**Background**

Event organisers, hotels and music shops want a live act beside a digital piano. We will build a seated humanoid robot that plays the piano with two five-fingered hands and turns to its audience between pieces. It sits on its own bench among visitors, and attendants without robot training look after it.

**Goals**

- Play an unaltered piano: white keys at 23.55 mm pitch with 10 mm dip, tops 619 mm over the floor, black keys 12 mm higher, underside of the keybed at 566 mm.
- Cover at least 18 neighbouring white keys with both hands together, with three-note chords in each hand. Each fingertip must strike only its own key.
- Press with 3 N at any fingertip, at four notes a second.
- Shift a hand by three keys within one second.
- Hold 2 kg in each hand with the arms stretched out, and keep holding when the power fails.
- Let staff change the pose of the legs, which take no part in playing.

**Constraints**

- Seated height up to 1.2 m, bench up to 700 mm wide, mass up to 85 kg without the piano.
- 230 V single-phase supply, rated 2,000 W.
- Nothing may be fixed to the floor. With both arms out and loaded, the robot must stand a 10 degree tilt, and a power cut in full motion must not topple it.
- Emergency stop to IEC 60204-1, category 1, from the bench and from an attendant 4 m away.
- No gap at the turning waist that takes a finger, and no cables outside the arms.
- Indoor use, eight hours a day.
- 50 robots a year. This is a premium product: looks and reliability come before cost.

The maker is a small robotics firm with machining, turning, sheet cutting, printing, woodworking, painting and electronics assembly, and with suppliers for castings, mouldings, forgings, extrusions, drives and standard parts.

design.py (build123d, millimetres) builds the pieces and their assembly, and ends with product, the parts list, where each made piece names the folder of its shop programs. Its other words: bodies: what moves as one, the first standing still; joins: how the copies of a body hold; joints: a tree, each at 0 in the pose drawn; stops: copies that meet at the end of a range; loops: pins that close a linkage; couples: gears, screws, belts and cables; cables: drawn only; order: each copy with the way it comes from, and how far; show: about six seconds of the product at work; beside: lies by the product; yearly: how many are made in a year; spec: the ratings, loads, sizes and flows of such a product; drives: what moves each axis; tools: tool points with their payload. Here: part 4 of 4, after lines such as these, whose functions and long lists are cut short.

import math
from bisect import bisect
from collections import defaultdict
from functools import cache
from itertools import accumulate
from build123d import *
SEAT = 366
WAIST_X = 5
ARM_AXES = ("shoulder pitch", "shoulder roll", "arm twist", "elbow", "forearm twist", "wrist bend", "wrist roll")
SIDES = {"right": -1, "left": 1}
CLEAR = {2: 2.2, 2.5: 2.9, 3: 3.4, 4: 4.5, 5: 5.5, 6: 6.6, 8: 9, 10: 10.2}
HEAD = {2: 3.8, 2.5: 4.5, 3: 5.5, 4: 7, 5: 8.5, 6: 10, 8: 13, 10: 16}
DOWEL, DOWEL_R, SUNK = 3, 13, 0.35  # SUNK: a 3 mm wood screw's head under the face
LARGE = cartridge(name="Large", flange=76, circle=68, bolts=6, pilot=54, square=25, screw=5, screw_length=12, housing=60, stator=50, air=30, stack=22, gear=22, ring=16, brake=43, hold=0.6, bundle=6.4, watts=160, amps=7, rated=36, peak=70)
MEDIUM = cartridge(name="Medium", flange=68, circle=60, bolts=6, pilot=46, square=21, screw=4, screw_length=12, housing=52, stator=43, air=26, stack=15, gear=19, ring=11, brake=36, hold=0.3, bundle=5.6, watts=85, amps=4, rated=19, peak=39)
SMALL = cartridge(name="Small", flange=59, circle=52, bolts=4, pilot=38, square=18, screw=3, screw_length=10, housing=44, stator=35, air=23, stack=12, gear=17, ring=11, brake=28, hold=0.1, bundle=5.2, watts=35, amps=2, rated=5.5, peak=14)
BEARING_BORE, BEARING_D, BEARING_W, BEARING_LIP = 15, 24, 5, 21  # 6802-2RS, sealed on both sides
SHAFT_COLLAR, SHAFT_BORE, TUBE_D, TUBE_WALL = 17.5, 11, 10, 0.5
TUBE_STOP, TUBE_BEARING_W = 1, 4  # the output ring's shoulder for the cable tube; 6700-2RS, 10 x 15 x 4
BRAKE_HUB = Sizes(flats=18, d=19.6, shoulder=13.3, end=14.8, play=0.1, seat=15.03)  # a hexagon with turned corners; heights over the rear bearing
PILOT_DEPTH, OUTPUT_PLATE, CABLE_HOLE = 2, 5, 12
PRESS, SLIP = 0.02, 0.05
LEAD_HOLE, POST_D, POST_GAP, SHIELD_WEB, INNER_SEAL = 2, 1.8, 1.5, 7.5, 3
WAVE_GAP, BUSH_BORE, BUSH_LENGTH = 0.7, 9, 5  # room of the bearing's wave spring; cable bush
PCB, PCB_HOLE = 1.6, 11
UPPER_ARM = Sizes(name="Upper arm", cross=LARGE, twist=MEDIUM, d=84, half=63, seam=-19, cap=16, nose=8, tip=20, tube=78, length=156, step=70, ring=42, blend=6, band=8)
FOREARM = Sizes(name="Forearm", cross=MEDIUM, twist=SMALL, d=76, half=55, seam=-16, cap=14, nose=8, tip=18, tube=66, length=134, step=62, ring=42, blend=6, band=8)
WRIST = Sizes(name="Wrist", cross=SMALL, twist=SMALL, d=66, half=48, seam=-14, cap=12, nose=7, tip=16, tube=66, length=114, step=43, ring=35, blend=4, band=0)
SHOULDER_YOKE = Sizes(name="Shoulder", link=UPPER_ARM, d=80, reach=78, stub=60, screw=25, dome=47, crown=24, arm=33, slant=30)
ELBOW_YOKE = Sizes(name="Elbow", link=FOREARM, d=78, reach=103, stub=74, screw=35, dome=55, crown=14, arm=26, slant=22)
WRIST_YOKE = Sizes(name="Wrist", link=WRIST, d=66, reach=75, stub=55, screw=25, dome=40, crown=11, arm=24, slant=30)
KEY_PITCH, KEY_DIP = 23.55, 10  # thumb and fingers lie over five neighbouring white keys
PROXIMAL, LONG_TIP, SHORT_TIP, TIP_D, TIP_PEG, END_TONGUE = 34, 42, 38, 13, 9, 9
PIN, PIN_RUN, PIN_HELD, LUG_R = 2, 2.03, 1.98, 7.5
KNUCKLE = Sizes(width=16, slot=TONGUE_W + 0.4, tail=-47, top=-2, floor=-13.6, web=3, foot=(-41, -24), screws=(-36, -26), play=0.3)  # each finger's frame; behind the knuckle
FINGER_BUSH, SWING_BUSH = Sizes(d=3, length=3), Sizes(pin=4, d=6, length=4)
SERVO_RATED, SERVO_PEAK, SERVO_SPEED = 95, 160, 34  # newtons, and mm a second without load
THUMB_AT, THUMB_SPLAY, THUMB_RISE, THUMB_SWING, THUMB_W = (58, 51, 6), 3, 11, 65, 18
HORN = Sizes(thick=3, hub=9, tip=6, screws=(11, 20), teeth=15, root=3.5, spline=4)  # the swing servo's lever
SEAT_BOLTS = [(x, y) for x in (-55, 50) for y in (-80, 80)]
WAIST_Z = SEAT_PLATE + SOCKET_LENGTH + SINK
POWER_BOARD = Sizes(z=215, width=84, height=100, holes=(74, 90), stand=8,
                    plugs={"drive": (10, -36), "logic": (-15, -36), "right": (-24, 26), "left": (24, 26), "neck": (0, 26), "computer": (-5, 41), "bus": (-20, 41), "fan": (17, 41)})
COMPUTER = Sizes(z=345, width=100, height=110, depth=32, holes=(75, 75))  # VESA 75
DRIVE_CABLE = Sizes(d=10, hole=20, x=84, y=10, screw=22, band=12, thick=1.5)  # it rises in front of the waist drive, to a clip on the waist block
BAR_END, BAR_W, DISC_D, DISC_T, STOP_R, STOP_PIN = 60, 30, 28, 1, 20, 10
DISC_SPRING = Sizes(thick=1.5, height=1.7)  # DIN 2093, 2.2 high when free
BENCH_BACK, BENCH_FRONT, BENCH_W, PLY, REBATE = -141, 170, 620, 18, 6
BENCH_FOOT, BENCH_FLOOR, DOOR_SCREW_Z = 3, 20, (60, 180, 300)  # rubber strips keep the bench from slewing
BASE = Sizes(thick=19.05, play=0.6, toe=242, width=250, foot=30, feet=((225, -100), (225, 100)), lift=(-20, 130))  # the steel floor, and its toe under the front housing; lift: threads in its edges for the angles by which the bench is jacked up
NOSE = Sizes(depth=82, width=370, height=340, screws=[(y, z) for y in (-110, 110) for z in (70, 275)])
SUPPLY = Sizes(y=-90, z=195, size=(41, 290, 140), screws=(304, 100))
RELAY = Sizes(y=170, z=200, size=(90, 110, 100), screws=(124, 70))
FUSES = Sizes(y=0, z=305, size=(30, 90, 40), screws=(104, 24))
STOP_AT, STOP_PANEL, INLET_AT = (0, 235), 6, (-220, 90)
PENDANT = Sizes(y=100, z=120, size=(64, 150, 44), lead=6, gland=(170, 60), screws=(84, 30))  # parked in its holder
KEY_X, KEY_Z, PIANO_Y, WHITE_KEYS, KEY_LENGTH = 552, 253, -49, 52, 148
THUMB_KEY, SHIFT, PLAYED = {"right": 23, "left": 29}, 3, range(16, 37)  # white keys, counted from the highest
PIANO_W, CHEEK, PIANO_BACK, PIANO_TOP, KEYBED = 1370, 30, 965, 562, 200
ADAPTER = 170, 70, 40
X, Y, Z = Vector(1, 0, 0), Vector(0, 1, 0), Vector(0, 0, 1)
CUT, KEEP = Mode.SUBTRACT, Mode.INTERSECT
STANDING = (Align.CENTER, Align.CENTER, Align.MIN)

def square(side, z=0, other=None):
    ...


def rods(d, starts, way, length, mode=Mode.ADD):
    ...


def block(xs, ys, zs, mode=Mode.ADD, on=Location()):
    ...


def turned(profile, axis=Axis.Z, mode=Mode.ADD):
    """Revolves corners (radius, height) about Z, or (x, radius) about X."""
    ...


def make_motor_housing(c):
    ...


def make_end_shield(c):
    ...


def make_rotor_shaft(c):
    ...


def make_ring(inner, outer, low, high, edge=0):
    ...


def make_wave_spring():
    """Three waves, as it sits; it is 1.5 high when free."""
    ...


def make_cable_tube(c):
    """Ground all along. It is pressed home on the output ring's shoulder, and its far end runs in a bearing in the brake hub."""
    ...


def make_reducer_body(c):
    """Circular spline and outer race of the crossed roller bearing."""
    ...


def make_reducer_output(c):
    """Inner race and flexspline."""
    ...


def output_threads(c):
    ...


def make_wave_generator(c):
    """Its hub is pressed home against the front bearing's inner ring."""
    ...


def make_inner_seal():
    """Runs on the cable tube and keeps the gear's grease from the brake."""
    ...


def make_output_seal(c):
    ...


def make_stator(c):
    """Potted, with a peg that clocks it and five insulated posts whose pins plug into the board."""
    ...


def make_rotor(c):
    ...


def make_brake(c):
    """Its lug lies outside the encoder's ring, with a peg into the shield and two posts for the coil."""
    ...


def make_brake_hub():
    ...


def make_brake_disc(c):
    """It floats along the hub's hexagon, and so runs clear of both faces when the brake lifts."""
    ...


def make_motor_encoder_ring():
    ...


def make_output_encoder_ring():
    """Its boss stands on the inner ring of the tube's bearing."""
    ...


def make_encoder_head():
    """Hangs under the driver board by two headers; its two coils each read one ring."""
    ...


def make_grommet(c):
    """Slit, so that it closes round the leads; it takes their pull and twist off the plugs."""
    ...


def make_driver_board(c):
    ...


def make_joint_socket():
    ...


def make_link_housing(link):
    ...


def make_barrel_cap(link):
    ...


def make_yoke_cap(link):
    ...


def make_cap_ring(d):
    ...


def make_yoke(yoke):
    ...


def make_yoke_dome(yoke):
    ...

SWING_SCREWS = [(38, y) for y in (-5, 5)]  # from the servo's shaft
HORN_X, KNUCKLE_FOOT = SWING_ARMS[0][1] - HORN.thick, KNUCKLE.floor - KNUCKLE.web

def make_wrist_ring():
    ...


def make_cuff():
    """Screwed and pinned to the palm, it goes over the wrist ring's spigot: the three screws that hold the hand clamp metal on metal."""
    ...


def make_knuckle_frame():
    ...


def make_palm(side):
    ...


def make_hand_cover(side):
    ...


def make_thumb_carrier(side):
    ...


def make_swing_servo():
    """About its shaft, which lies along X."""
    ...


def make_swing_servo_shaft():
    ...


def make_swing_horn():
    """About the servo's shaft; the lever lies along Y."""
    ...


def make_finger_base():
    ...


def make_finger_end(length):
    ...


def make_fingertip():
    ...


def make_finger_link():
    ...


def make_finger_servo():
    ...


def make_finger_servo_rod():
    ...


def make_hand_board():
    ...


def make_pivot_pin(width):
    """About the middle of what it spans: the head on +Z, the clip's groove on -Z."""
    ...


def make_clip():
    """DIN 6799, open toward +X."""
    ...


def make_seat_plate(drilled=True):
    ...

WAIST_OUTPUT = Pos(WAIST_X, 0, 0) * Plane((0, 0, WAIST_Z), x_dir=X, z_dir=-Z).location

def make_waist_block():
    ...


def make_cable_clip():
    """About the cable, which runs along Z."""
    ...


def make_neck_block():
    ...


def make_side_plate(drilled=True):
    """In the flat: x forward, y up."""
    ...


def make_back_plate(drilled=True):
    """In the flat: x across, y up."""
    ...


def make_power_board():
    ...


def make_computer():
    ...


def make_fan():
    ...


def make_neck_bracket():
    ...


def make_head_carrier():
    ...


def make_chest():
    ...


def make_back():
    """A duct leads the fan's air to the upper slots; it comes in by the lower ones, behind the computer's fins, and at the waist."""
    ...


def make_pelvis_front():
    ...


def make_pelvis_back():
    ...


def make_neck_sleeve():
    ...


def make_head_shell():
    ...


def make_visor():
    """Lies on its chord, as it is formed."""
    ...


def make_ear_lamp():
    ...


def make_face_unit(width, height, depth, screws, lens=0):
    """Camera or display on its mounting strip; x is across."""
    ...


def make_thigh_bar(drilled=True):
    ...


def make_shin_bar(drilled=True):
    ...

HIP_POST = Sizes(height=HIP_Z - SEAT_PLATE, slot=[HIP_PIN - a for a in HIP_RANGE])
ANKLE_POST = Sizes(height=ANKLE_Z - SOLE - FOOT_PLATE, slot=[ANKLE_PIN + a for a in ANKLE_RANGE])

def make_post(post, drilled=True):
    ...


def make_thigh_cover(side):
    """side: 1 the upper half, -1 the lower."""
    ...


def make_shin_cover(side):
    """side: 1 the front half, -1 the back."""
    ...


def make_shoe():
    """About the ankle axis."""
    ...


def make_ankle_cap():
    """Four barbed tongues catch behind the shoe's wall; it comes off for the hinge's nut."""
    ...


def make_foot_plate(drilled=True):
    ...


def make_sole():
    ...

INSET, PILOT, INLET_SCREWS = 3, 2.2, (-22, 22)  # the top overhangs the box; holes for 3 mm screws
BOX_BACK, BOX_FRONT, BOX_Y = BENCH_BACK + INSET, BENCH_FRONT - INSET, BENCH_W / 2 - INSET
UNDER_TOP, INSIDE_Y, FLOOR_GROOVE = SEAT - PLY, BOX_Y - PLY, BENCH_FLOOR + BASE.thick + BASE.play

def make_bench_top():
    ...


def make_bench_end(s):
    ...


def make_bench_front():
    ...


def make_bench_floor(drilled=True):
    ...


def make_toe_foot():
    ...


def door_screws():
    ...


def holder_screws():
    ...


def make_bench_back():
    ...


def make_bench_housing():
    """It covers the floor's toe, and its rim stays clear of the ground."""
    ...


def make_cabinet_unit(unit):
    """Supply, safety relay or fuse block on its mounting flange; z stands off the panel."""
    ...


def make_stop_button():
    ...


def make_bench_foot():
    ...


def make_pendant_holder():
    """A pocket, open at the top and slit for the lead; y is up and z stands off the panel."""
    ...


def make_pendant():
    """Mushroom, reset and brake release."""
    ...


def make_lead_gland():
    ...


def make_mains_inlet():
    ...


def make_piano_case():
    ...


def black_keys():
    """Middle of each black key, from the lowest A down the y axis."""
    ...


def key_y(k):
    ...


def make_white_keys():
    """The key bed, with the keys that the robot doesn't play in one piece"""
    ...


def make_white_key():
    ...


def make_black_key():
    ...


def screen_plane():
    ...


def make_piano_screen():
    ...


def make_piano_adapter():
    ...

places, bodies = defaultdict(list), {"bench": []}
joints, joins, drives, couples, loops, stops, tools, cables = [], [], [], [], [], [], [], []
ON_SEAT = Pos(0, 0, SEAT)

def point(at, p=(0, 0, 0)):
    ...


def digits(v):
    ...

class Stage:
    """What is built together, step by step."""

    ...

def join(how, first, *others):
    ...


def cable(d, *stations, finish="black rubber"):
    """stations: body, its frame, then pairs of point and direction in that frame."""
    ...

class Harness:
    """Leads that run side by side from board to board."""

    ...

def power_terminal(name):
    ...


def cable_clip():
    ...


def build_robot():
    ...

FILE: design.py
# ---------------------------------------------------------------- bench and piano
def build_product():
    stage, here, panel = Stage("product"), Location(), BOX_FRONT - PLY
    right = stage.one("Bench right end", here, "bench")
    base = Stage("bench floor")
    floor = base.one("Bench floor", Pos(Z * BENCH_FLOOR), "bench")
    base.put([("Toe foot", Pos(x, y, BENCH_FLOOR), "bench") for x, y in BASE.feet], -Z, 15)
    stage.add(base, Y, 20)
    fascia = Stage("bench front")
    front = fascia.one("Bench front", here, "bench")
    fascia.one("Bench housing", here, "bench", X, 20)
    fascia.drive("Tapping screw 4.2x32", here, [(panel, y, z) for y, z in NOSE.screws], X, "bench")
    for piece, unit in (("Power supply", SUPPLY), ("Safety relay", RELAY), ("Fuse block", FUSES)):
        at = Plane((panel, unit.y, unit.z), x_dir=-Y, z_dir=-X).location
        fascia.one(piece, at, "bench", -X, 20)
        fascia.drive("Tapping screw 2.9x16", at, square(unit.screws[0], 2, unit.screws[1]), -Z, "bench")
    stage.add(fascia, X, 120)
    left = stage.one("Bench left end", here, "bench", Y, 20)
    top = stage.one("Bench top", here, "bench", Z, 20)
    for end in (right, left):
        join("glue", end, floor, front, top)
    join("glue", front, top, floor)
    for end, s in ((right, -1), (left, 1)):
        join("glue", end, stage.one("Bench foot", Pos(Y * s * (BOX_Y - PLY / 2)), "bench", Y * s, 30))
    stage.add(build_robot(), Z, 420)
    stage.put([("Washer M8", Pos(x, y, UNDER_TOP - 1.6), "bench") for x, y in SEAT_BOLTS], -Z, 10)
    stage.drive("Screw M8x30", here, [(x, y, UNDER_TOP - 1.6) for x, y in SEAT_BOLTS], Z, "bench")
    door, facing = Stage("bench back"), lambda y, z: Plane((BOX_BACK, y, z), x_dir=-Y, z_dir=-X).location
    back = door.one("Bench back", here, "bench")
    door.one("Stop button", facing(*STOP_AT), "bench", -X, 55)
    door.one("Stop button nut", facing(*STOP_AT) * Pos(0, 0, -STOP_PANEL - 6), "bench", X, 45)
    door.one("Mains inlet", facing(*INLET_AT), "bench", -X, 35)
    door.drive("Tapping screw 2.9x16", facing(*INLET_AT), [(x, 0, 2) for x in INLET_SCREWS], -Z, "bench")
    holder = door.one("Pendant holder", facing(PENDANT.y, PENDANT.z), "bench", -X, 20)
    door.drive("Tapping screw 2.9x16", facing(PENDANT.y, PENDANT.z), holder_screws(), -Z, "bench")
    join("glue", back, door.one("Lead gland", facing(*PENDANT.gland), "bench", -X, 25))
    stage.add(door, -X, 60)
    pendant = facing(PENDANT.y, PENDANT.z) * Pos(0, -22, 3.5)
    join("rests", holder, stage.one("Pendant", pendant, "bench", Z, 55))
    stage.drive("Countersunk wood screw 3x35", here, [Vector(p) + X * SUNK for p in door_screws()], X, "bench")
    piano, at = Stage("piano"), ON_SEAT * Pos(0, PIANO_Y, 0)
    piano.one("Piano case", at, "bench")
    bed, *keys = piano.put([("White keys", at, "bench"), *(("White key", at * Pos(KEY_X, key_y(k), KEY_Z), f"key {k}") for k in PLAYED)], Z, 30)
    sharps = piano.put([("Black key", at * Pos(KEY_X, y, KEY_Z), "bench") for y in black_keys()], Z, 15)
    for k, key in zip(PLAYED, keys):
        joints.append({"name": f"key {k}", "type": "slide", "on": "bench", "moves": f"key {k}", "at": digits(point(at, (KEY_X, key_y(k), KEY_Z))), "axis": digits(-Z), "range": [0, KEY_DIP], "holds_by": [key, bed]})
        over = min(zip(black_keys(), sharps), key=lambda sharp: abs(sharp[0] - key_y(k)))[1]
        stops.extend({"joint": f"key {k}", "at": depth, "between": [key, other]} for depth, other in ((0, over), (KEY_DIP, bed)))
    piano.one("Piano screen", at * screen_plane().location, "bench", screen_plane().z_dir, 10)
    stage.add(piano, X, 300)
    adapter, (length, _, height) = Pos(655, 150, 0) * Rot(0, 0, 35), ADAPTER
    stage.one("Piano adapter", adapter, "bench", Z, 50)
    cable(6, ("bench", adapter, ((-length / 2, 0, height / 2), -X)), ("bench", here, ((489, -6, 3), (-1, -1, 0)), ((380, -128, 3), (-1, -1.3, 0)), ((320, -420, 3), -Y)))  # runs on to a wall socket
    cable(4, ("bench", adapter, ((length / 2, 0, height / 2), X)), ("bench", here, ((840, 280, 60), (1, 0.5, 1)), ((880, 300, SEAT + KEYBED + 4), Z)))
    waist = ON_SEAT * WAIST_OUTPUT
    supply, relay, fuses = (Vector(panel - unit.size[0], unit.y, unit.z) for unit in (SUPPLY, RELAY, FUSES))
    cable(7, ("bench", here, ((BOX_BACK + 30, *INLET_AT), X), (supply - Y * 80, X)))
    cable(DRIVE_CABLE.d, ("bench", here, (supply + Y * 80, -X), ((10, 70, RELAY.z), Y), (relay - Y * 30, X)))
    cable(5, ("bench", here, (supply + Vector(0, 110, 40), -X), ((80, 20, 275), Z), (fuses + Y * 30, X)))
    cable(4, ("bench", here, ((BOX_BACK + 50, *STOP_AT), X), (relay + Y * 30, X)))
    cable(PENDANT.lead, ("bench", pendant, ((0, 0, PENDANT.size[2] / 2), -Y)), ("bench", here, ((BOX_BACK - 45, PENDANT.y + 40, PENDANT.gland[1]), Y), ((BOX_BACK - 14, *PENDANT.gland), X), ((BOX_BACK + PLY + 5, *PENDANT.gland), X),
                                                                                (relay - Z * 30, X)))  # five metres of coiled lead
    cable(12, ("bench", here, (relay + Vector(70, 0, RELAY.size[2] / 2), Z), ((panel - 17, 120, FUSES.z), -Y), (fuses + Vector(15, FUSES.size[1] / 2, 0), -Y)))
    cable(DRIVE_CABLE.d, ("bench", here, (fuses + Vector(15, -FUSES.size[1] / 2, 0), -Y), ((DRIVE_CABLE.x - 10, -85, 290), (-1, 0, -0.3)), ((DRIVE_CABLE.x - 25, -35, 290), (0.3, 1, 0.3)), ((DRIVE_CABLE.x, 0, UNDER_TOP), Z)),
          ("bench", ON_SEAT, ((DRIVE_CABLE.x, 0, 5), Z), ((DRIVE_CABLE.x - 6, -22, 55), (-0.3, 0, 1))),
          ("torso", ON_SEAT, (cable_clip() - Z * 10, Z), (cable_clip() + Z * 10, Z), (Vector(power_terminal("drive")[0]) + X, -X)))
    logic = Vector(power_terminal("logic")[0])
    cable(5, ("bench", here, (fuses + Y * 10, -X), ((WAIST_X, 0, 340), Z), ((WAIST_X, 0, SEAT + 40), Z)), ("torso", ON_SEAT, ((WAIST_X, 0, WAIST_Z + 8), Z), ((WAIST_X, logic.Y, 158), Z), (logic, -X)))
    harness = Harness("waist", "control")
    harness.run(("bench", here, (fuses - Y * 15, -X), ((WAIST_X, -6, 342), Z), ((WAIST_X, -6, SEAT + 10), Z)))
    harness.board(LARGE, waist, "bench", "waist", None)
    return stage.steps


order = build_product()


def placed(piece, shape):
    return [at * shape for at in places[piece]]


# ================================================================ standard parts
def make_screw(d, length):
    """ISO 4762."""
    with BuildPart() as part:
        turned([(0, -length), (0.38 * d, -length), (d / 2, 0.12 * d - length), (d / 2, 0), (HEAD[d] / 2, 0), (HEAD[d] / 2, 0.9 * d), (HEAD[d] / 2 - 0.1 * d, d), (0, d)])
        with BuildSketch(Plane.XY.offset(d)):
            RegularPolygon(0.4 * d, 6, major_radius=False)
        extrude(amount=-0.55 * d, mode=CUT)
    return part.part


def make_countersunk_screw(d, length, head, tip=0.5):
    with BuildPart() as part:
        turned([(0, -length), (d / 2 - 0.5, -length), (d / 2, tip - length), (d / 2, (d - head) / 2), (head / 2, 0), (0, 0)])
        with BuildSketch():
            RegularPolygon(0.3 * d, 6, major_radius=False)
        extrude(amount=-0.4 * d, mode=CUT)
    return part.part


def make_tapping_screw(d, length):
    with BuildPart() as part:
        turned([(0, -length), (0.1 * d, -length), (d / 2, 0.8 * d - length), (d / 2, 0), (0.95 * d, 0), (0.95 * d, 0.48 * d), (0.63 * d, 0.83 * d), (0, 0.83 * d)])
        for a, b in ((0.5, 0.1), (0.1, 0.5)):
            block((-a * d, a * d), (-b * d, b * d), (0.4 * d, d), CUT)
    return part.part


def make_dowel(d, length):
    with BuildPart() as part:
        Cylinder(d / 2, length, align=STANDING)
        chamfer(part.edges().filter_by(GeomType.CIRCLE), 0.1 * d)
    return part.part


def make_bolt(length):
    """ISO 4017, M10."""
    with BuildPart() as part:
        with BuildSketch():
            RegularPolygon(8, 6, major_radius=False)
        extrude(amount=6.4)
        turned([(0, -length), (4.4, -length), (5, 0.6 - length), (5, 0), (0, 0)])
    return part.part


def make_disc_spring():
    rise, t = DISC_SPRING.height - DISC_SPRING.thick, DISC_SPRING.thick
    with BuildPart() as part:
        turned([(CLEAR[10] / 2, rise), (DISC_D / 2 - 0.6, 0), (DISC_D / 2, 0), (DISC_D / 2, t), (CLEAR[10] / 2 + 0.6, rise + t), (CLEAR[10] / 2, rise + t)])
    return part.part


def make_lock_nut():
    with BuildPart() as part:
        with BuildSketch():
            RegularPolygon(8, 6, major_radius=False)
        extrude(amount=8.4)
        rods(15, [Z * 8.4], Z, 3)
        rods(10, [Vector()], Z, 12, CUT)
    return part.part


if __name__ == "__main__":
    assembly = Compound(children=[
        *placed("Bench top", make_bench_top()),  # Bench top
        *placed("Bench right end", make_bench_end(-1)),  # Bench right end
        *placed("Bench left end", make_bench_end(1)),  # Bench left end
        *placed("Bench front", make_bench_front()),  # Bench front
        *placed("Bench floor", make_bench_floor()),  # Bench floor
        *placed("Bench back", make_bench_back()),  # Bench back
        *placed("Bench housing", make_bench_housing()),  # Bench housing
        *placed("Power supply", make_cabinet_unit(SUPPLY)),  # Power supply
        *placed("Safety relay", make_cabinet_unit(RELAY)),  # Safety relay
        *placed("Fuse block", make_cabinet_unit(FUSES)),  # Fuse block
        *placed("Stop button", make_stop_button()),  # Stop button
        *placed("Stop button nut", make_ring(22, 29, 0, 6)),  # Stop button nut
        *placed("Pendant", make_pendant()),  # Pendant
        *placed("Pendant holder", make_pendant_holder()),  # Pendant holder
        *placed("Lead gland", make_lead_gland()),  # Lead gland
        *placed("Bench foot", make_bench_foot()),  # Bench foot
        *placed("Toe foot", make_toe_foot()),  # Toe foot
        *placed("Cable clip", make_cable_clip()),  # Cable clip
        *placed("Mains inlet", make_mains_inlet()),  # Mains inlet
        *placed("Seat plate", make_seat_plate()),  # Seat plate
        *placed("Joint socket", make_joint_socket()),  # Joint socket
        *placed("Waist block", make_waist_block()),  # Waist block
        *placed("Neck block", make_neck_block()),  # Neck block
        *placed("Neck bracket", make_neck_bracket()),  # Neck bracket
        *placed("Side plate", make_side_plate()),  # Side plate
        *placed("Back plate", make_back_plate()),  # Back plate
        *placed("Thigh bar", make_thigh_bar()),  # Thigh bar
        *placed("Shin bar", make_shin_bar()),  # Shin bar
        *placed("Foot plate", make_foot_plate()),  # Foot plate
        *placed("Head carrier", make_head_carrier()),  # Head carrier
        *placed("Hip post", make_post(HIP_POST)),  # Hip post
        *placed("Ankle post", make_post(ANKLE_POST)),  # Ankle post
        *placed("Pelvis front", make_pelvis_front()),  # Pelvis front
        *placed("Pelvis back", make_pelvis_back()),  # Pelvis back
        *placed("Chest", make_chest()),  # Chest
        *placed("Back", make_back()),  # Back
        *placed("Head shell", make_head_shell()),  # Head shell
        *placed("Shoe", make_shoe()),  # Shoe
        *placed("Ankle cap", make_ankle_cap()),  # Ankle cap
        *placed("Hand cover", make_hand_cover("right")),  # Hand cover
        *placed("Left hand cover", make_hand_cover("left")),  # Left hand cover
        *placed("Finger base", make_finger_base()),  # Finger base
        *placed("Neck sleeve", make_neck_sleeve()),  # Neck sleeve
        *placed("Visor", make_visor()),  # Visor
        *placed("Thigh top cover", make_thigh_cover(1)),  # Thigh top cover
        *placed("Thigh bottom cover", make_thigh_cover(-1)),  # Thigh bottom cover
        *placed("Shin front cover", make_shin_cover(1)),  # Shin front cover
        *placed("Shin back cover", make_shin_cover(-1)),  # Shin back cover
        *placed("Sole", make_sole()),  # Sole
        *placed("Friction disc", make_ring(CLEAR[10], DISC_D, 0, DISC_T)),  # Friction disc
        *placed("Power board", make_power_board()),  # Power board
        *placed("Board spacer", make_ring(3.2, 6, 0, POWER_BOARD.stand)),  # Board spacer
        *placed("Computer", make_computer()),  # Computer
        *placed("Fan", make_fan()),  # Fan
        *placed("Camera", make_face_unit(22, 20, 6, 15, 12)),  # Camera
        *placed("Display", make_face_unit(37, 54, 5, 23)),  # Display
        *placed("Ear lamp", make_ear_lamp()),  # Ear lamp
        *placed("Large motor housing", make_motor_housing(LARGE)),  # Large motor housing
        *placed("Large end shield", make_end_shield(LARGE)),  # Large end shield
        *placed("Large rotor shaft", make_rotor_shaft(LARGE)),  # Large rotor shaft
        *placed("Large cable tube", make_cable_tube(LARGE)),  # Large cable tube
        *placed("Large driver board", make_driver_board(LARGE)),  # Large driver board
        *placed("Large reducer", make_reducer_body(LARGE)),  # Large reducer
        *placed("Large reducer output", make_reducer_output(LARGE)),  # Large reducer output
        *placed("Large wave generator", make_wave_generator(LARGE)),  # Large wave generator
        *placed("Large output seal", make_output_seal(LARGE)),  # Large output seal
        *placed("Large grommet", make_grommet(LARGE)),  # Large grommet
        *placed("Large stator", make_stator(LARGE)),  # Large stator
        *placed("Large rotor", make_rotor(LARGE)),  # Large rotor
        *placed("Large brake", make_brake(LARGE)),  # Large brake
        *placed("Large brake disc", make_brake_disc(LARGE)),  # Large brake disc
        *placed("Medium motor housing", make_motor_housing(MEDIUM)),  # Medium motor housing
        *placed("Medium end shield", make_end_shield(MEDIUM)),  # Medium end shield
        *placed("Medium rotor shaft", make_rotor_shaft(MEDIUM)),  # Medium rotor shaft
        *placed("Medium cable tube", make_cable_tube(MEDIUM)),  # Medium cable tube
        *placed("Medium driver board", make_driver_board(MEDIUM)),  # Medium driver board
        *placed("Medium reducer", make_reducer_body(MEDIUM)),  # Medium reducer
        *placed("Medium reducer output", make_reducer_output(MEDIUM)),  # Medium reducer output
        *placed("Medium wave generator", make_wave_generator(MEDIUM)),  # Medium wave generator
        *placed("Medium output seal", make_output_seal(MEDIUM)),  # Medium output seal
        *placed("Medium grommet", make_grommet(MEDIUM)),  # Medium grommet
        *placed("Medium stator", make_stator(MEDIUM)),  # Medium stator
        *placed("Medium rotor", make_rotor(MEDIUM)),  # Medium rotor
        *placed("Medium brake", make_brake(MEDIUM)),  # Medium brake
        *placed("Medium brake disc", make_brake_disc(MEDIUM)),  # Medium brake disc
        *placed("Small motor housing", make_motor_housing(SMALL)),  # Small motor housing
        *placed("Small end shield", make_end_shield(SMALL)),  # Small end shield
        *placed("Small rotor shaft", make_rotor_shaft(SMALL)),  # Small rotor shaft
        *placed("Small cable tube", make_cable_tube(SMALL)),  # Small cable tube
        *placed("Small driver board", make_driver_board(SMALL)),  # Small driver board
        *placed("Small reducer", make_reducer_body(SMALL)),  # Small reducer
        *placed("Small reducer output", make_reducer_output(SMALL)),  # Small reducer output
        *placed("Small wave generator", make_wave_generator(SMALL)),  # Small wave generator
        *placed("Small output seal", make_output_seal(SMALL)),  # Small output seal
        *placed("Small grommet", make_grommet(SMALL)),  # Small grommet
        *placed("Small stator", make_stator(SMALL)),  # Small stator
        *placed("Small rotor", make_rotor(SMALL)),  # Small rotor
        *placed("Small brake", make_brake(SMALL)),  # Small brake
        *placed("Small brake disc", make_brake_disc(SMALL)),  # Small brake disc
        *placed("Bearing outer ring", make_ring(18.4, BEARING_D, 0, BEARING_W, 0.3)),  # Bearing outer ring
        *placed("Bearing inner ring", make_ring(BEARING_BORE, 17.9, 0, BEARING_W, 0.3)),  # Bearing inner ring
        *placed("Wave spring", make_wave_spring()),  # Wave spring
        *placed("Cable bush", make_ring(BUSH_BORE, CABLE_HOLE - SLIP, 0, BUSH_LENGTH, 0.5)),  # Cable bush
        *placed("Inner seal", make_inner_seal()),  # Inner seal
        *placed("Encoder head", make_encoder_head()),  # Encoder head
        *placed("Motor encoder ring", make_motor_encoder_ring()),  # Motor encoder ring
        *placed("Output encoder ring", make_output_encoder_ring()),  # Output encoder ring
        *placed("Brake hub", make_brake_hub()),  # Brake hub
        *placed("Tube bearing outer ring", make_ring(12.7, BEARING_BORE, 0, TUBE_BEARING_W, 0.1)),  # Tube bearing outer ring
        *placed("Tube bearing inner ring", make_ring(TUBE_D, 12.2, 0, TUBE_BEARING_W, 0.1)),  # Tube bearing inner ring
        *placed("Upper arm housing", make_link_housing(UPPER_ARM)),  # Upper arm housing
        *placed("Shoulder yoke", make_yoke(SHOULDER_YOKE)),  # Shoulder yoke
        *placed("Upper arm cap", make_barrel_cap(UPPER_ARM)),  # Upper arm cap
        *placed("Shoulder yoke cap", make_yoke_cap(UPPER_ARM)),  # Shoulder yoke cap
        *placed("Shoulder dome", make_yoke_dome(SHOULDER_YOKE)),  # Shoulder dome
        *placed("Forearm housing", make_link_housing(FOREARM)),  # Forearm housing
        *placed("Elbow yoke", make_yoke(ELBOW_YOKE)),  # Elbow yoke
        *placed("Forearm cap", make_barrel_cap(FOREARM)),  # Forearm cap
        *placed("Elbow yoke cap", make_yoke_cap(FOREARM)),  # Elbow yoke cap
        *placed("Elbow dome", make_yoke_dome(ELBOW_YOKE)),  # Elbow dome
        *placed("Wrist housing", make_link_housing(WRIST)),  # Wrist housing
        *placed("Wrist yoke", make_yoke(WRIST_YOKE)),  # Wrist yoke
        *placed("Wrist cap", make_barrel_cap(WRIST)),  # Wrist cap
        *placed("Wrist yoke cap", make_yoke_cap(WRIST)),  # Wrist yoke cap
        *placed("Wrist dome", make_yoke_dome(WRIST_YOKE)),  # Wrist dome
        *placed("Cap ring 42", make_cap_ring(UPPER_ARM.ring)),  # Cap ring 42
        *placed("Cap ring 35", make_cap_ring(WRIST.ring)),  # Cap ring 35
        *placed("Wrist ring", make_wrist_ring()),  # Wrist ring
        *placed("Right palm", make_palm("right")),  # Right palm
        *placed("Right thumb carrier", make_thumb_carrier("right")),  # Right thumb carrier
        *placed("Left palm", make_palm("left")),  # Left palm
        *placed("Left thumb carrier", make_thumb_carrier("left")),  # Left thumb carrier
        *placed("Long finger end", make_finger_end(LONG_TIP)),  # Long finger end
        *placed("Short finger end", make_finger_end(SHORT_TIP)),  # Short finger end
        *placed("Fingertip", make_fingertip()),  # Fingertip
        *placed("Finger link", make_finger_link()),  # Finger link
        *placed("Knuckle frame", make_knuckle_frame()),  # Knuckle frame
        *placed("Cuff", make_cuff()),  # Cuff
        *placed("Pivot pin 2x16", make_pivot_pin(KNUCKLE.width)),  # Pivot pin 2x16
        *placed("Pivot pin 2x18", make_pivot_pin(THUMB_W)),  # Pivot pin 2x18
        *placed("Pin clip", make_clip()),  # Pin clip
        *placed("Finger bush", make_ring(PIN_RUN, FINGER_BUSH.d, 0, FINGER_BUSH.length)),  # Finger bush
        *placed("Swing bush", make_ring(SWING_BUSH.pin + 0.03, SWING_BUSH.d, 0, SWING_BUSH.length)),  # Swing bush
        *placed("Hand board", make_hand_board()),  # Hand board
        *placed("Finger servo", make_finger_servo()),  # Finger servo
        *placed("Finger servo rod", make_finger_servo_rod()),  # Finger servo rod
        *placed("Swing servo", make_swing_servo()),  # Swing servo
        *placed("Swing servo shaft", make_swing_servo_shaft()),  # Swing servo shaft
        *placed("Swing horn", make_swing_horn()),  # Swing horn
        *placed("Bolt M10x40", make_bolt(40)),  # Bolt M10x40
        *placed("Washer M10", make_ring(10.5, 20, 0, 2)),  # Washer M10
        *placed("Disc spring", make_disc_spring()),  # Disc spring
        *placed("Insert M4x8", make_ring(4, 5, -8, 0)),  # Insert M4x8
        *placed("Insert M3x6", make_ring(3, 4, -6, 0)),  # Insert M3x6
        *placed("Lock nut M10", make_lock_nut()),  # Lock nut M10
        *placed("Washer M8", make_ring(8.4, 16, 0, 1.6)),  # Washer M8
        *placed("Piano case", make_piano_case()),  # Piano case
        *placed("White keys", make_white_keys()),  # White keys
        *placed("White key", make_white_key()),  # White key
        *placed("Black key", make_black_key()),  # Black key
        *placed("Piano screen", make_piano_screen()),  # Piano screen
        *placed("Piano adapter", make_piano_adapter()),  # Piano adapter
        *placed("Countersunk screw M3x8", make_countersunk_screw(3, 8, 6.72)),  # Countersunk screw M3x8
        *placed("Countersunk screw M5x16", make_countersunk_screw(5, 16, 11.2)),  # Countersunk screw M5x16
        *placed("Countersunk screw M5x20", make_countersunk_screw(5, 20, 11.2)),  # Countersunk screw M5x20
        *placed("Countersunk wood screw 3x12", make_countersunk_screw(3, 12, 6, 3.6)),  # Countersunk wood screw 3x12
        *placed("Countersunk wood screw 3x35", make_countersunk_screw(3, 35, 6, 3.6)),  # Countersunk wood screw 3x35
        *placed("Dowel 10x20", make_dowel(10, 20)),  # Dowel 10x20
        *placed("Dowel 2x12", make_dowel(2, 12)),  # Dowel 2x12
        *placed("Dowel 2x16", make_dowel(2, 16)),  # Dowel 2x16
        *placed("Dowel 2x8", make_dowel(2, 8)),  # Dowel 2x8
        *placed("Dowel 3x10", make_dowel(3, 10)),  # Dowel 3x10
        *placed("Dowel 3x8", make_dowel(3, 8)),  # Dowel 3x8
        *placed("Dowel 4x10", make_dowel(4, 10)),  # Dowel 4x10
        *placed("Dowel 4x16", make_dowel(4, 16)),  # Dowel 4x16
        *placed("Dowel 4x8", make_dowel(4, 8)),  # Dowel 4x8
        *placed("Screw M2.5x8", make_screw(2.5, 8)),  # Screw M2.5x8
        *placed("Screw M2x25", make_screw(2, 25)),  # Screw M2x25
        *placed("Screw M2x5", make_screw(2, 5)),  # Screw M2x5
        *placed("Screw M2x6", make_screw(2, 6)),  # Screw M2x6
        *placed("Screw M2x8", make_screw(2, 8)),  # Screw M2x8
        *placed("Screw M3x10", make_screw(3, 10)),  # Screw M3x10
        *placed("Screw M3x14", make_screw(3, 14)),  # Screw M3x14
        *placed("Screw M3x20", make_screw(3, 20)),  # Screw M3x20
        *placed("Screw M3x25", make_screw(3, 25)),  # Screw M3x25
        *placed("Screw M3x8", make_screw(3, 8)),  # Screw M3x8
        *placed("Screw M4x10", make_screw(4, 10)),  # Screw M4x10
        *placed("Screw M4x12", make_screw(4, 12)),  # Screw M4x12
        *placed("Screw M4x16", make_screw(4, 16)),  # Screw M4x16
        *placed("Screw M4x35", make_screw(4, 35)),  # Screw M4x35
        *placed("Screw M4x40", make_screw(4, 40)),  # Screw M4x40
        *placed("Screw M5x12", make_screw(5, 12)),  # Screw M5x12
        *placed("Screw M5x14", make_screw(5, 14)),  # Screw M5x14
        *placed("Screw M5x25", make_screw(5, 25)),  # Screw M5x25
        *placed("Screw M6x14", make_screw(6, 14)),  # Screw M6x14
        *placed("Screw M8x30", make_screw(8, 30)),  # Screw M8x30
        *placed("Tapping screw 2.2x6.5", make_tapping_screw(2.2, 6.5)),  # Tapping screw 2.2x6.5
        *placed("Tapping screw 2.2x9.5", make_tapping_screw(2.2, 9.5)),  # Tapping screw 2.2x9.5
        *placed("Tapping screw 2.2x13", make_tapping_screw(2.2, 13)),  # Tapping screw 2.2x13
        *placed("Tapping screw 2.9x16", make_tapping_screw(2.9, 16)),  # Tapping screw 2.9x16
        *placed("Tapping screw 2.9x25", make_tapping_screw(2.9, 25)),  # Tapping screw 2.9x25
        *placed("Tapping screw 4.2x32", make_tapping_screw(4.2, 32)),  # Tapping screw 4.2x32
    ])


# ================================================================ product
GREY, BLACK = "#77797b paint", "#141416 paint"
NYLON, ALUMINIUM, STAINLESS = "PA12", "aluminium 6061-T6", "stainless steel 304"


def made(folder, material, finish, **more):
    return {"folder": folder, "material": material, "finish": finish, **more}


def bought(name, finish=None, grams=None, material=None, threads=None, **more):
    given = {"finish": finish, "grams": grams, "material": material, "threads": threads}
    return {"bought": name, **{key: value for key, value in given.items() if value}, **more}


def brake_name(c):
    return f"spring-applied brake {c.brake} x 7 with floating disc for a hexagon of {BRAKE_HUB.flats}, holds {c.hold} N m, 48 V 3 W"


def thread(male, d, pitch, start, end):
    return {"male": male, "d": d, "pitch": pitch, "from": list(start), "to": list(end)}


DIGITS, LIFT = ("thumb", "index finger", "middle finger", "ring finger", "little finger"), -10
TOUCH = {"right": (6, 1.8, 1.8, 1.8, 3.5), "left": (5.1, 0.5, 0.5, 0.5, 2)}  # bend at which each tip lands on the middle of its key
STRIKE = {"right": (11, 8.6, 8.6, 8.6, 11.2), "left": (10, 7, 7, 7, 9.4)}  # and at which the key is down
posture = {}


def fingers(seconds, playing=(), bends=TOUCH, shift=0, rest=LIFT):
    """playing: side and digit of each finger that goes down; the other axes hold their posture."""
    move = {f"{side} {digit}": bends[side][k] if (side, k) in playing else rest if k else max(rest, 0) for side in SIDES for k, digit in enumerate(DIGITS)}
    down = [THUMB_KEY[side] + SIDES[side] * k + shift for side, k in playing if bends is STRIKE]
    return {"move": {**posture, **move, **{f"key {k}": KEY_DIP * (k in down) for k in PLAYED}}, "seconds": seconds}


def phrase(shift, *chords):
    """Chords for the right and the left hand in piano numbers, 1 the thumb, with the hands so many keys toward the bass."""
    chords = [[(side, int(n) - 1) for side, numbers in zip(SIDES, chord) for n in numbers] for chord in chords]
    return [*(step for chord in chords for step in (fingers(0.13, chord), fingers(0.06, chord, STRIKE, shift))), fingers(0.13)]


def reach(seconds, waist, look, right, left, rest=LIFT, swing=0):
    posture.update({"waist": waist, "neck yaw": look[0], "neck pitch": look[1], "right thumb swing": swing, "left thumb swing": swing})
    posture.update({f"{side} {axis}": a for side, pose in (("right", right), ("left", left)) for axis, a in zip(ARM_AXES, pose)})
    return fingers(seconds, rest=rest)


HOME, RAISED = ((0,) * len(ARM_AXES),) * 2, ((3.5, -16.5, 4, 15, 10, 2, -4), (-4, 12, -2.5, -15.5, -10.5, 2.5, 6.5))
show = [
    reach(0.3, 0, (0, -14), *HOME),
    *phrase(0, ("1", "5"), ("2", "3"), ("3", "1"), ("4", "3")),
    reach(0.4, -5, (-15, -16), (4.6, -3.4, 0.9, 1.3, 5.9, 7.1, -2), (-1.7, -3.3, -1.8, -2.7, -2.5, 8.9, 5.8)),
    reach(0.3, -8, (-22, -18), (3.2, -2.7, -0.5, -5.7, 1.1, 14.4, 4.5), (1.3, -5.2, -0.8, 1.9, 2.3, 9.9, 1.7)),
    *phrase(-SHIFT, ("135", "15"), ("24", "3")),
    reach(0.45, 0, (0, -10), *RAISED),
    reach(0.5, 8, (22, -18), (-1.9, 4.9, 0.6, 0.2, -2.5, -11.4, -2.8), (-2.6, 3.4, 0.5, 3.4, -1, -13.1, -3.7)),
    *phrase(SHIFT, ("24", "24"), ("135", "135")),
    reach(0.45, 0, (0, -6), *RAISED),
    reach(1, -14, (-45, 12), (-14, -38, -2, 31, -28, 4, -11), (9, 35, 3, -42, 12, 2, 29), 30, 20),
    reach(0.7, 0, (-10, 0), *RAISED),
    reach(0.4, 0, (0, 0), *HOME, 0),
]

product = {
    "name": "Piano-playing humanoid robot",
    "yearly": 50,
    "pieces": {
        "Bench top": made("bench_top", "plywood", BLACK),
        "Bench right end": made("bench_right_end", "plywood", BLACK),
        "Bench left end": made("bench_left_end", "plywood", BLACK),
        "Bench front": made("bench_front", "plywood", BLACK),
        "Bench floor": made("bench_floor", "mild steel S235", BLACK),
        "Bench back": made("bench_back", "plywood", BLACK),
        "Bench housing": made("bench_housing", NYLON, BLACK),
        "Power supply": bought("enclosed power supply 230 V in, 48 V 42 A 2000 W out, with fan", "zinc steel", 3100, "steel"),
        "Safety relay": bought("two-channel safety relay with 0.5 s off-delay and input for a reset button, contactors 48 V 50 A and brake chopper", "yellow plastic", 650, "PC"),
        "Fuse block": bought("covered terminal block 58 V with blade fuses of 30, 5, 3, 3 and 1 A", "black plastic", 120, "PA6"),
        "Stop button": bought("emergency stop button 22 mm, two break contacts 48 V 3 A", "red plastic", 55, "PA6", [thread(True, 22, 1, (0, 0, 0), (0, 0, -50))]),
        "Stop button nut": bought("ring nut M22x1", "black plastic", 3, "PA6", [thread(False, 22, 1, (0, 0, 0), (0, 0, 6))]),
        "Pendant": bought("hand-held pendant with two-channel emergency stop, reset and hold-to-run brake release, 48 V 3 A, on 5 m of lead", "yellow plastic", 380, "PC"),
        "Pendant holder": bought("wall holder for a pendant 64 x 44", "black plastic", 45, "ABS"),
        "Lead gland": bought("strain-relief sleeve for a hole of 12 and a lead of 6", "black rubber", 3, "rubber EPDM"),
        "Bench foot": bought(f"anti-slip rubber strip {BOX_FRONT - BOX_BACK} x {PLY} x {BENCH_FOOT}", "black rubber", 20, "rubber EPDM"),
        "Toe foot": bought(f"rubber buffer {BASE.foot} x {BENCH_FLOOR}, 70 Shore A, with M8 stud", "black rubber", 30, "rubber NR", [thread(True, 8, 1.25, (0, 0, 0), (0, 0, 10))]),
        "Cable clip": bought("nylon P-clip for a cable of 10", "black plastic", 1.5, "PA6"),
        "Mains inlet": bought("IEC 60320 C14 mains inlet 250 V 10 A with switch and fuse", "black plastic", 35, "PA6"),
        "Seat plate": made("seat_plate", "structural steel S355", BLACK),
        "Joint socket": made("joint_socket", ALUMINIUM, "aluminium"),
        "Waist block": made("waist_block", ALUMINIUM, "aluminium"),
        "Neck block": made("neck_block", ALUMINIUM, "aluminium"),
        "Neck bracket": made("neck_bracket", ALUMINIUM, "aluminium"),
        "Side plate": made("side_plate", ALUMINIUM, "aluminium"),
        "Back plate": made("back_plate", ALUMINIUM, "aluminium"),
        "Thigh bar": made("thigh_bar", ALUMINIUM, "aluminium"),
        "Shin bar": made("shin_bar", ALUMINIUM, "aluminium"),
        "Foot plate": made("foot_plate", ALUMINIUM, "aluminium"),
        "Head carrier": made("head_carrier", "aluminium 5052-H32", "aluminium"),
        "Hip post": made("hip_post", ALUMINIUM, "aluminium"),
        "Ankle post": made("ankle_post", ALUMINIUM, "aluminium"),
        "Pelvis front": made("pelvis_front", NYLON, GREY),
        "Pelvis back": made("pelvis_back", NYLON, GREY),
        "Chest": made("chest", NYLON, GREY),
        "Back": made("back", NYLON, GREY),
        "Head shell": made("head_shell", NYLON, GREY),

        "Shoe": made("shoe", NYLON, GREY),
        "Ankle cap": made("ankle_cap", NYLON, GREY),
        "Hand cover": made("hand_cover", NYLON, GREY),
        "Left hand cover": made("left_hand_cover", NYLON, GREY),
        "Finger base": made("finger_base", NYLON, GREY),
        "Neck sleeve": made("neck_sleeve", NYLON, GREY),
        "Visor": made("visor", "PC", "#101216 plastic"),
        "Thigh top cover": made("thigh_top_cover", NYLON, GREY),
        "Thigh bottom cover": made("thigh_bottom_cover", NYLON, GREY),
        "Shin front cover": made("shin_front_cover", NYLON, GREY),
        "Shin back cover": made("shin_back_cover", NYLON, GREY),
        "Sole": made("sole", "rubber", "black rubber"),
        "Friction disc": bought("friction disc 28 x 10.2 x 1", "brown plastic", 1, "phenolic laminate"),
        "Power board": made("power_board", "FR4", "green plastic"),
        "Board spacer": bought("nylon spacer 6 x 3.2 x 8", "white plastic", 0.2, "PA6"),
        "Computer": bought("embedded computer 12 V 30 W with CAN and a powered camera port", "black paint", 480, "aluminium", [thread(False, 4, 0.7, p, p + Z * 8) for p in square(COMPUTER.holes[0])]),
        "Fan": bought("fan 60 x 10, 12 V 1.5 W, 25 m3/h", "black plastic", 28, "PBT-GF30"),
        "Camera": bought("camera module 12 V 4 W, powered over its coax, with outputs for display and lamps", "black plastic", 12, "PC"),
        "Display": bought("display module 2.4 inch 12 V 1 W", "#27406e plastic", 22, "glass"),
        "Ear lamp": bought("LED light bar 29 x 10, 12 V 0.3 W", "#4fd8c8 plastic", 3, "PC"),
        "Large motor housing": made("large_motor_housing", ALUMINIUM, "aluminium"),
        "Large end shield": made("large_end_shield", ALUMINIUM, "aluminium"),
        "Large rotor shaft": made("large_rotor_shaft", "steel C45", "steel"),
        "Large cable tube": made("large_cable_tube", STAINLESS, "stainless steel"),
        "Large driver board": made("large_driver_board", "FR4", "green plastic"),
        "Large reducer": bought("strain wave reducer size 20, 100:1, hollow, with crossed roller output bearing", "steel", 330, "steel"),
        "Large reducer output": bought("strain wave reducer size 20, 100:1, hollow, with crossed roller output bearing", "steel", 190, "steel", output_threads(LARGE)),
        "Large wave generator": bought("strain wave reducer size 20, 100:1, hollow, with crossed roller output bearing", "steel", 22, "steel"),
        "Large output seal": bought(f"lip seal {LARGE.pilot} x {LARGE.pilot + 6} x 2", "black rubber", 1, "rubber NBR"),
        "Large grommet": bought(f"slit strain-relief grommet for a hole of {PCB_HOLE} and a bundle of {LARGE.bundle}", "black rubber", 0.3, "rubber EPDM"),
        "Large stator": bought("frameless motor 50 x 22, 48 V 160 W, 0.5 N m, 7 A peak, with thermistor and terminal pins", "copper", 190, "steel"),
        "Large rotor": bought("frameless motor 50 x 22, 48 V 160 W, 0.5 N m, 7 A peak, with thermistor and terminal pins", "blackened steel", 55, "steel"),
        "Large brake": bought(brake_name(LARGE), "blackened steel", 50, "steel"),
        "Large brake disc": bought(brake_name(LARGE), "steel", 9, "steel"),
        "Medium motor housing": made("medium_motor_housing", ALUMINIUM, "aluminium"),
        "Medium end shield": made("medium_end_shield", ALUMINIUM, "aluminium"),
        "Medium rotor shaft": made("medium_rotor_shaft", "steel C45", "steel"),
        "Medium cable tube": made("medium_cable_tube", STAINLESS, "stainless steel"),
        "Medium driver board": made("medium_driver_board", "FR4", "green plastic"),
        "Medium reducer": bought("strain wave reducer size 17, 100:1, hollow, with crossed roller output bearing", "steel", 195, "steel"),
        "Medium reducer output": bought("strain wave reducer size 17, 100:1, hollow, with crossed roller output bearing", "steel", 110, "steel", output_threads(MEDIUM)),
        "Medium wave generator": bought("strain wave reducer size 17, 100:1, hollow, with crossed roller output bearing", "steel", 17, "steel"),
        "Medium output seal": bought(f"lip seal {MEDIUM.pilot} x {MEDIUM.pilot + 6} x 2", "black rubber", 1, "rubber NBR"),
        "Medium grommet": bought(f"slit strain-relief grommet for a hole of {PCB_HOLE} and a bundle of {MEDIUM.bundle}", "black rubber", 0.3, "rubber EPDM"),
        "Medium stator": bought("frameless motor 43 x 15, 48 V 85 W, 0.26 N m, 4 A peak, with thermistor and terminal pins", "copper", 92, "steel"),
        "Medium rotor": bought("frameless motor 43 x 15, 48 V 85 W, 0.26 N m, 4 A peak, with thermistor and terminal pins", "blackened steel", 27, "steel"),
        "Medium brake": bought(brake_name(MEDIUM), "blackened steel", 32, "steel"),
        "Medium brake disc": bought(brake_name(MEDIUM), "steel", 5, "steel"),
        "Small motor housing": made("small_motor_housing", ALUMINIUM, "aluminium"),
        "Small end shield": made("small_end_shield", ALUMINIUM, "aluminium"),
        "Small rotor shaft": made("small_rotor_shaft", "steel C45", "steel"),
        "Small cable tube": made("small_cable_tube", STAINLESS, "stainless steel"),
        "Small driver board": made("small_driver_board", "FR4", "green plastic"),
        "Small reducer": bought("strain wave reducer size 14, 100:1, hollow, with crossed roller output bearing", "steel", 150, "steel"),
        "Small reducer output": bought("strain wave reducer size 14, 100:1, hollow, with crossed roller output bearing", "steel", 62, "steel", output_threads(SMALL)),
        "Small wave generator": bought("strain wave reducer size 14, 100:1, hollow, with crossed roller output bearing", "steel", 12, "steel"),
        "Small output seal": bought(f"lip seal {SMALL.pilot} x {SMALL.pilot + 6} x 2", "black rubber", 1, "rubber NBR"),
        "Small grommet": bought(f"slit strain-relief grommet for a hole of {PCB_HOLE} and a bundle of {SMALL.bundle}", "black rubber", 0.3, "rubber EPDM"),
        "Small stator": bought("frameless motor 35 x 12, 48 V 35 W, 0.08 N m, 2 A peak, with thermistor and terminal pins", "copper", 44, "steel"),
        "Small rotor": bought("frameless motor 35 x 12, 48 V 35 W, 0.08 N m, 2 A peak, with thermistor and terminal pins", "blackened steel", 14, "steel"),
        "Small brake": bought(brake_name(SMALL), "blackened steel", 15, "steel"),
        "Small brake disc": bought(brake_name(SMALL), "steel", 2, "steel"),
        "Bearing outer ring": bought("BEARING 6802"),
        "Bearing inner ring": bought("BEARING 6802"),
        "Wave spring": bought("bearing preload wave spring 23.6 x 20 x 0.25, free height 1.5, 18 N", "blackened steel", 0.3, "spring steel"),
        "Cable bush": bought("nylon cable bush 12 x 9 x 5", "white plastic", 0.3, "PA6"),
        "Inner seal": bought(f"lip seal {TUBE_D} x {BEARING_BORE} x {INNER_SEAL}", "black rubber", 0.4, "rubber NBR"),
        "Encoder head": bought("dual inductive absolute encoder head 28 x 11, 17 bit, 3.3 V 50 mA", "green plastic", 2, "FR4"),
        "Motor encoder ring": bought("outer target ring 26 x 17.5 of an inductive encoder, without magnets", "green plastic", 2, "FR4"),
        "Output encoder ring": bought("inner target ring 17 x 10 of an inductive encoder, without magnets", "green plastic", 0.5, "FR4"),
        "Brake hub": made("brake_hub", "steel C45", "blackened steel"),
        "Tube bearing outer ring": bought("ball bearing 6700-2RS, 10 x 15 x 4", "steel", 1.1, "bearing steel 100Cr6"),
        "Tube bearing inner ring": bought("ball bearing 6700-2RS, 10 x 15 x 4", "steel", 0.8, "bearing steel 100Cr6"),
        "Upper arm housing": made("upper_arm_housing", ALUMINIUM, GREY),
        "Shoulder yoke": made("shoulder_yoke", ALUMINIUM, GREY),
        "Upper arm cap": made("upper_arm_cap", NYLON, GREY),
        "Shoulder yoke cap": made("shoulder_yoke_cap", NYLON, GREY),
        "Shoulder dome": made("shoulder_dome", NYLON, GREY),
        "Forearm housing": made("forearm_housing", ALUMINIUM, GREY),
        "Elbow yoke": made("elbow_yoke", ALUMINIUM, GREY),
        "Forearm cap": made("forearm_cap", NYLON, GREY),
        "Elbow yoke cap": made("elbow_yoke_cap", NYLON, GREY),
        "Elbow dome": made("elbow_dome", NYLON, GREY),
        "Wrist housing": made("wrist_housing", ALUMINIUM, GREY),
        "Wrist yoke": made("wrist_yoke", ALUMINIUM, GREY),
        "Wrist cap": made("wrist_cap", NYLON, GREY),
        "Wrist yoke cap": made("wrist_yoke_cap", NYLON, GREY),
        "Wrist dome": made("wrist_dome", NYLON, GREY),
        "Cap ring 42": made("cap_ring_42", ALUMINIUM, "chrome"),
        "Cap ring 35": made("cap_ring_35", ALUMINIUM, "chrome"),
        "Wrist ring": made("wrist_ring", ALUMINIUM, "chrome"),
        "Right palm": made("right_palm", NYLON, GREY),
        "Right thumb carrier": made("right_thumb_carrier", NYLON, GREY),
        "Left palm": made("left_palm", NYLON, GREY),
        "Left thumb carrier": made("left_thumb_carrier", NYLON, GREY),
        "Long finger end": made("long_finger_end", NYLON, GREY),
        "Short finger end": made("short_finger_end", NYLON, GREY),
        "Fingertip": made("fingertip", "rubber", "#8a8680 rubber"),
        "Finger link": made("finger_link", "phosphor bronze", "bronze"),
        "Knuckle frame": made("knuckle_frame", ALUMINIUM, "aluminium"),
        "Cuff": made("cuff", ALUMINIUM, "aluminium"),
        "Pivot pin 2x16": bought("ground pivot pin 2 x 16 with head and groove for a circlip", "stainless steel", 0.5, "stainless steel 420"),
        "Pivot pin 2x18": bought("ground pivot pin 2 x 18 with head and groove for a circlip", "stainless steel", 0.5, "stainless steel 420"),
        "Pin clip": bought("DIN6799 1.5"),
        "Finger bush": bought("oiled sintered bronze bush 2 x 3 x 3", "bronze", 0.1, "sintered bronze"),
        "Swing bush": bought("oiled sintered bronze bush 4 x 6 x 4", "bronze", 0.4, "sintered bronze"),
        "Hand board": made("hand_board", "FR4", "green plastic"),
        "Finger servo": bought(f"micro linear servo actuator 12 V 0.6 A, 11 mm stroke, {SERVO_SPEED} mm/s unloaded, {SERVO_RATED} N rated, {SERVO_PEAK} N peak, with force sensor", "black paint", 17, "aluminium"),
        "Finger servo rod": bought(f"micro linear servo actuator 12 V 0.6 A, 11 mm stroke, {SERVO_SPEED} mm/s unloaded, {SERVO_RATED} N rated, {SERVO_PEAK} N peak, with force sensor", "steel", 2, "steel"),
        "Swing servo": bought("micro servo with metal gears and splined shaft, 12 V 0.5 A, 0.6 N m", "black paint", 13, "aluminium", [thread(False, 2, 0.4, (x, y, -5), (x, y, 1)) for x, y in SWING_SCREWS]),
        "Swing servo shaft": bought("micro servo with metal gears and splined shaft, 12 V 0.5 A, 0.6 N m", "steel", 1, "steel"),
        "Swing horn": bought(f"aluminium servo horn for a spline of {HORN.teeth} teeth, with two M2 holes", "aluminium", 1.2, "aluminium", [thread(False, 2, 0.4, (HORN_X, r, 0), (HORN_X + HORN.thick, r, 0)) for r in HORN.screws]),
        "Bolt M10x40": bought("ISO4017 M10x40"),
        "Washer M10": bought("ISO7089 M10"),
        "Disc spring": bought("disc spring 28 x 10.2 x 1.5, 3.5 kN", "blackened steel", 6, "spring steel"),
        "Insert M4x8": bought("INSERT M4x8"),
        "Insert M3x6": bought("INSERT M3x6"),
        "Lock nut M10": bought("ISO7040 M10"),
        "Washer M8": bought("ISO7089 M8"),
        "Piano case": bought("digital piano, 88 keys, with screen", BLACK, 42000, "MDF", prop=True),
        "White keys": bought("digital piano, 88 keys, with screen", "white plastic", 3400, "MDF", prop=True),
        "White key": bought("digital piano, 88 keys, with screen", "white plastic", 30, "MDF", prop=True),
        "Black key": bought("digital piano, 88 keys, with screen", "black plastic", 15, "MDF", prop=True),
        "Piano screen": bought("digital piano, 88 keys, with screen", "#b9d6ec plastic", 700, "MDF", prop=True),
        "Piano adapter": bought("desktop mains adapter of the piano", "black plastic", 450, "ABS", prop=True),
        "Countersunk screw M3x8": bought("ISO10642 M3x8"),
        "Countersunk screw M5x16": bought("ISO10642 M5x16"),
        "Countersunk screw M5x20": bought("ISO10642 M5x20"),
        "Countersunk wood screw 3x12": bought("WOOD 3x12"),
        "Countersunk wood screw 3x35": bought("WOOD 3x35"),
        "Dowel 10x20": bought("ISO2338 10x20"),
        "Dowel 2x12": bought("ISO2338 2x12"),
        "Dowel 2x16": bought("ISO2338 2x16"),
        "Dowel 2x8": bought("ISO2338 2x8"),
        "Dowel 3x10": bought("ISO2338 3x10"),
        "Dowel 3x8": bought("ISO2338 3x8"),
        "Dowel 4x10": bought("ISO2338 4x10"),
        "Dowel 4x16": bought("ISO2338 4x16"),
        "Dowel 4x8": bought("ISO2338 4x8"),
        "Screw M2.5x8": bought("ISO4762 M2.5x8"),
        "Screw M2x25": bought("ISO4762 M2x25"),
        "Screw M2x5": bought("ISO4762 M2x5"),
        "Screw M2x6": bought("ISO4762 M2x6"),
        "Screw M2x8": bought("ISO4762 M2x8"),
        "Screw M3x10": bought("ISO4762 M3x10"),
        "Screw M3x14": bought("ISO4762 M3x14"),
        "Screw M3x20": bought("ISO4762 M3x20"),
        "Screw M3x25": bought("ISO4762 M3x25"),
        "Screw M3x8": bought("ISO4762 M3x8"),
        "Screw M4x10": bought("ISO4762 M4x10"),
        "Screw M4x12": bought("ISO4762 M4x12"),
        "Screw M4x16": bought("ISO4762 M4x16"),
        "Screw M4x35": bought("ISO4762 M4x35"),
        "Screw M4x40": bought("ISO4762 M4x40"),
        "Screw M5x12": bought("ISO4762 M5x12"),
        "Screw M5x14": bought("ISO4762 M5x14"),
        "Screw M5x25": bought("ISO4762 M5x25"),
        "Screw M6x14": bought("ISO4762 M6x14"),
        "Screw M8x30": bought("ISO4762 M8x30"),
        "Tapping screw 2.2x6.5": bought("TAPPING 2.2x6.5"),
        "Tapping screw 2.2x9.5": bought("TAPPING 2.2x9.5"),
        "Tapping screw 2.2x13": bought("TAPPING 2.2x13"),
        "Tapping screw 2.9x16": bought("TAPPING 2.9x16"),
        "Tapping screw 2.9x25": bought("TAPPING 2.9x25"),
        "Tapping screw 4.2x32": bought("TAPPING 4.2x32"),
    },
    "bodies": bodies,
    "joins": joins,
    "joints": joints,
    "stops": stops,
    "loops": loops,
    "couples": couples,
    "drives": drives,
    "tools": tools,
    # Mains: 230 V 10 A at the fused inlet, 3 x 1 mm2 with earth to the supply, which gives 48 V 42 A.
    # Drive rail: 48 V through the safety relay's two contactors to the fuse block. From its 30 A fuse 2 x 4 mm2 go through the pelvis, with a bow of slack,
    #   to the power board. All motors and hands at their rated power take 28 A there. The waist has a fuse of its own (5 A) and takes 3.3 A at peak torque and top speed.
    # Control rail: 48 V through a third contact, fused at 3 A, for the driver boards' electronics and the brakes (1.5 A); the waist's branch is fused at 1 A.
    # Stop: the mushrooms on the attendant's pendant and on the bench are in series. The drives ramp down at once, and after 0.5 s all three contacts open:
    #   the motors lose power and the spring brakes close (IEC 60204-1, category 1).
    #   The pendant's reset button closes them again. While its release button is held only the control rail is live: the brakes open, the drivers short
    #   the windings, and an arm can be lifted off by hand.
    # Logic rail: 48 V, not switched, fused at 3 A. It goes up the waist bore in one cable of 6 x 0.34 mm2 with the control rail, the stop signal and the waist's
    #   CAN pair, threaded from above with ferrules on its lower end. The power board makes 12 V 5 A of it for computer (2.5 A, with CAN), fan (0.1 A) and its inertial sensor.
    # Arms: four pairs each, on time-lag fuses of 5 A, which pass twice that for seconds: shoulder pitch (3.3 A rated, 7 peak), shoulder roll (the same),
    #   arm twist and elbow (3.5 A, 8 peak), forearm, wrist and hand (3.2 A, 7 peak). The neck has one such pair (3 A fuse, 1.5 A rated).
    #   Beside them a control lead (control rail, fused at 1 A, and CAN) runs from board to board.
    # Head: a coax from the computer through both neck bores brings 12 V 0.5 A and data to the camera, which feeds display and ear lamps.
    # Driver boards: three half bridges with current shunts for the motor (three pins; 7, 4 or 2 A peak), an input for its thermistor (two pins), a switch for
    #   the brake (two pins, 0.06 A), and two headers for the encoder head, which reads motor and output. Every CAN node runs from a crystal.
    # Hand boards: 48 V, fused at 2 A, to 12 V 4 A, and a plug with three wires for each of the six servos (0.6 A).
    "cables": cables,
    "order": order,
    "show": show,
    "beside": ["Piano case-1", "Piano adapter-1"],
    "spec": {"grams": 75000, "volts": 230, "watts": 2000},
}
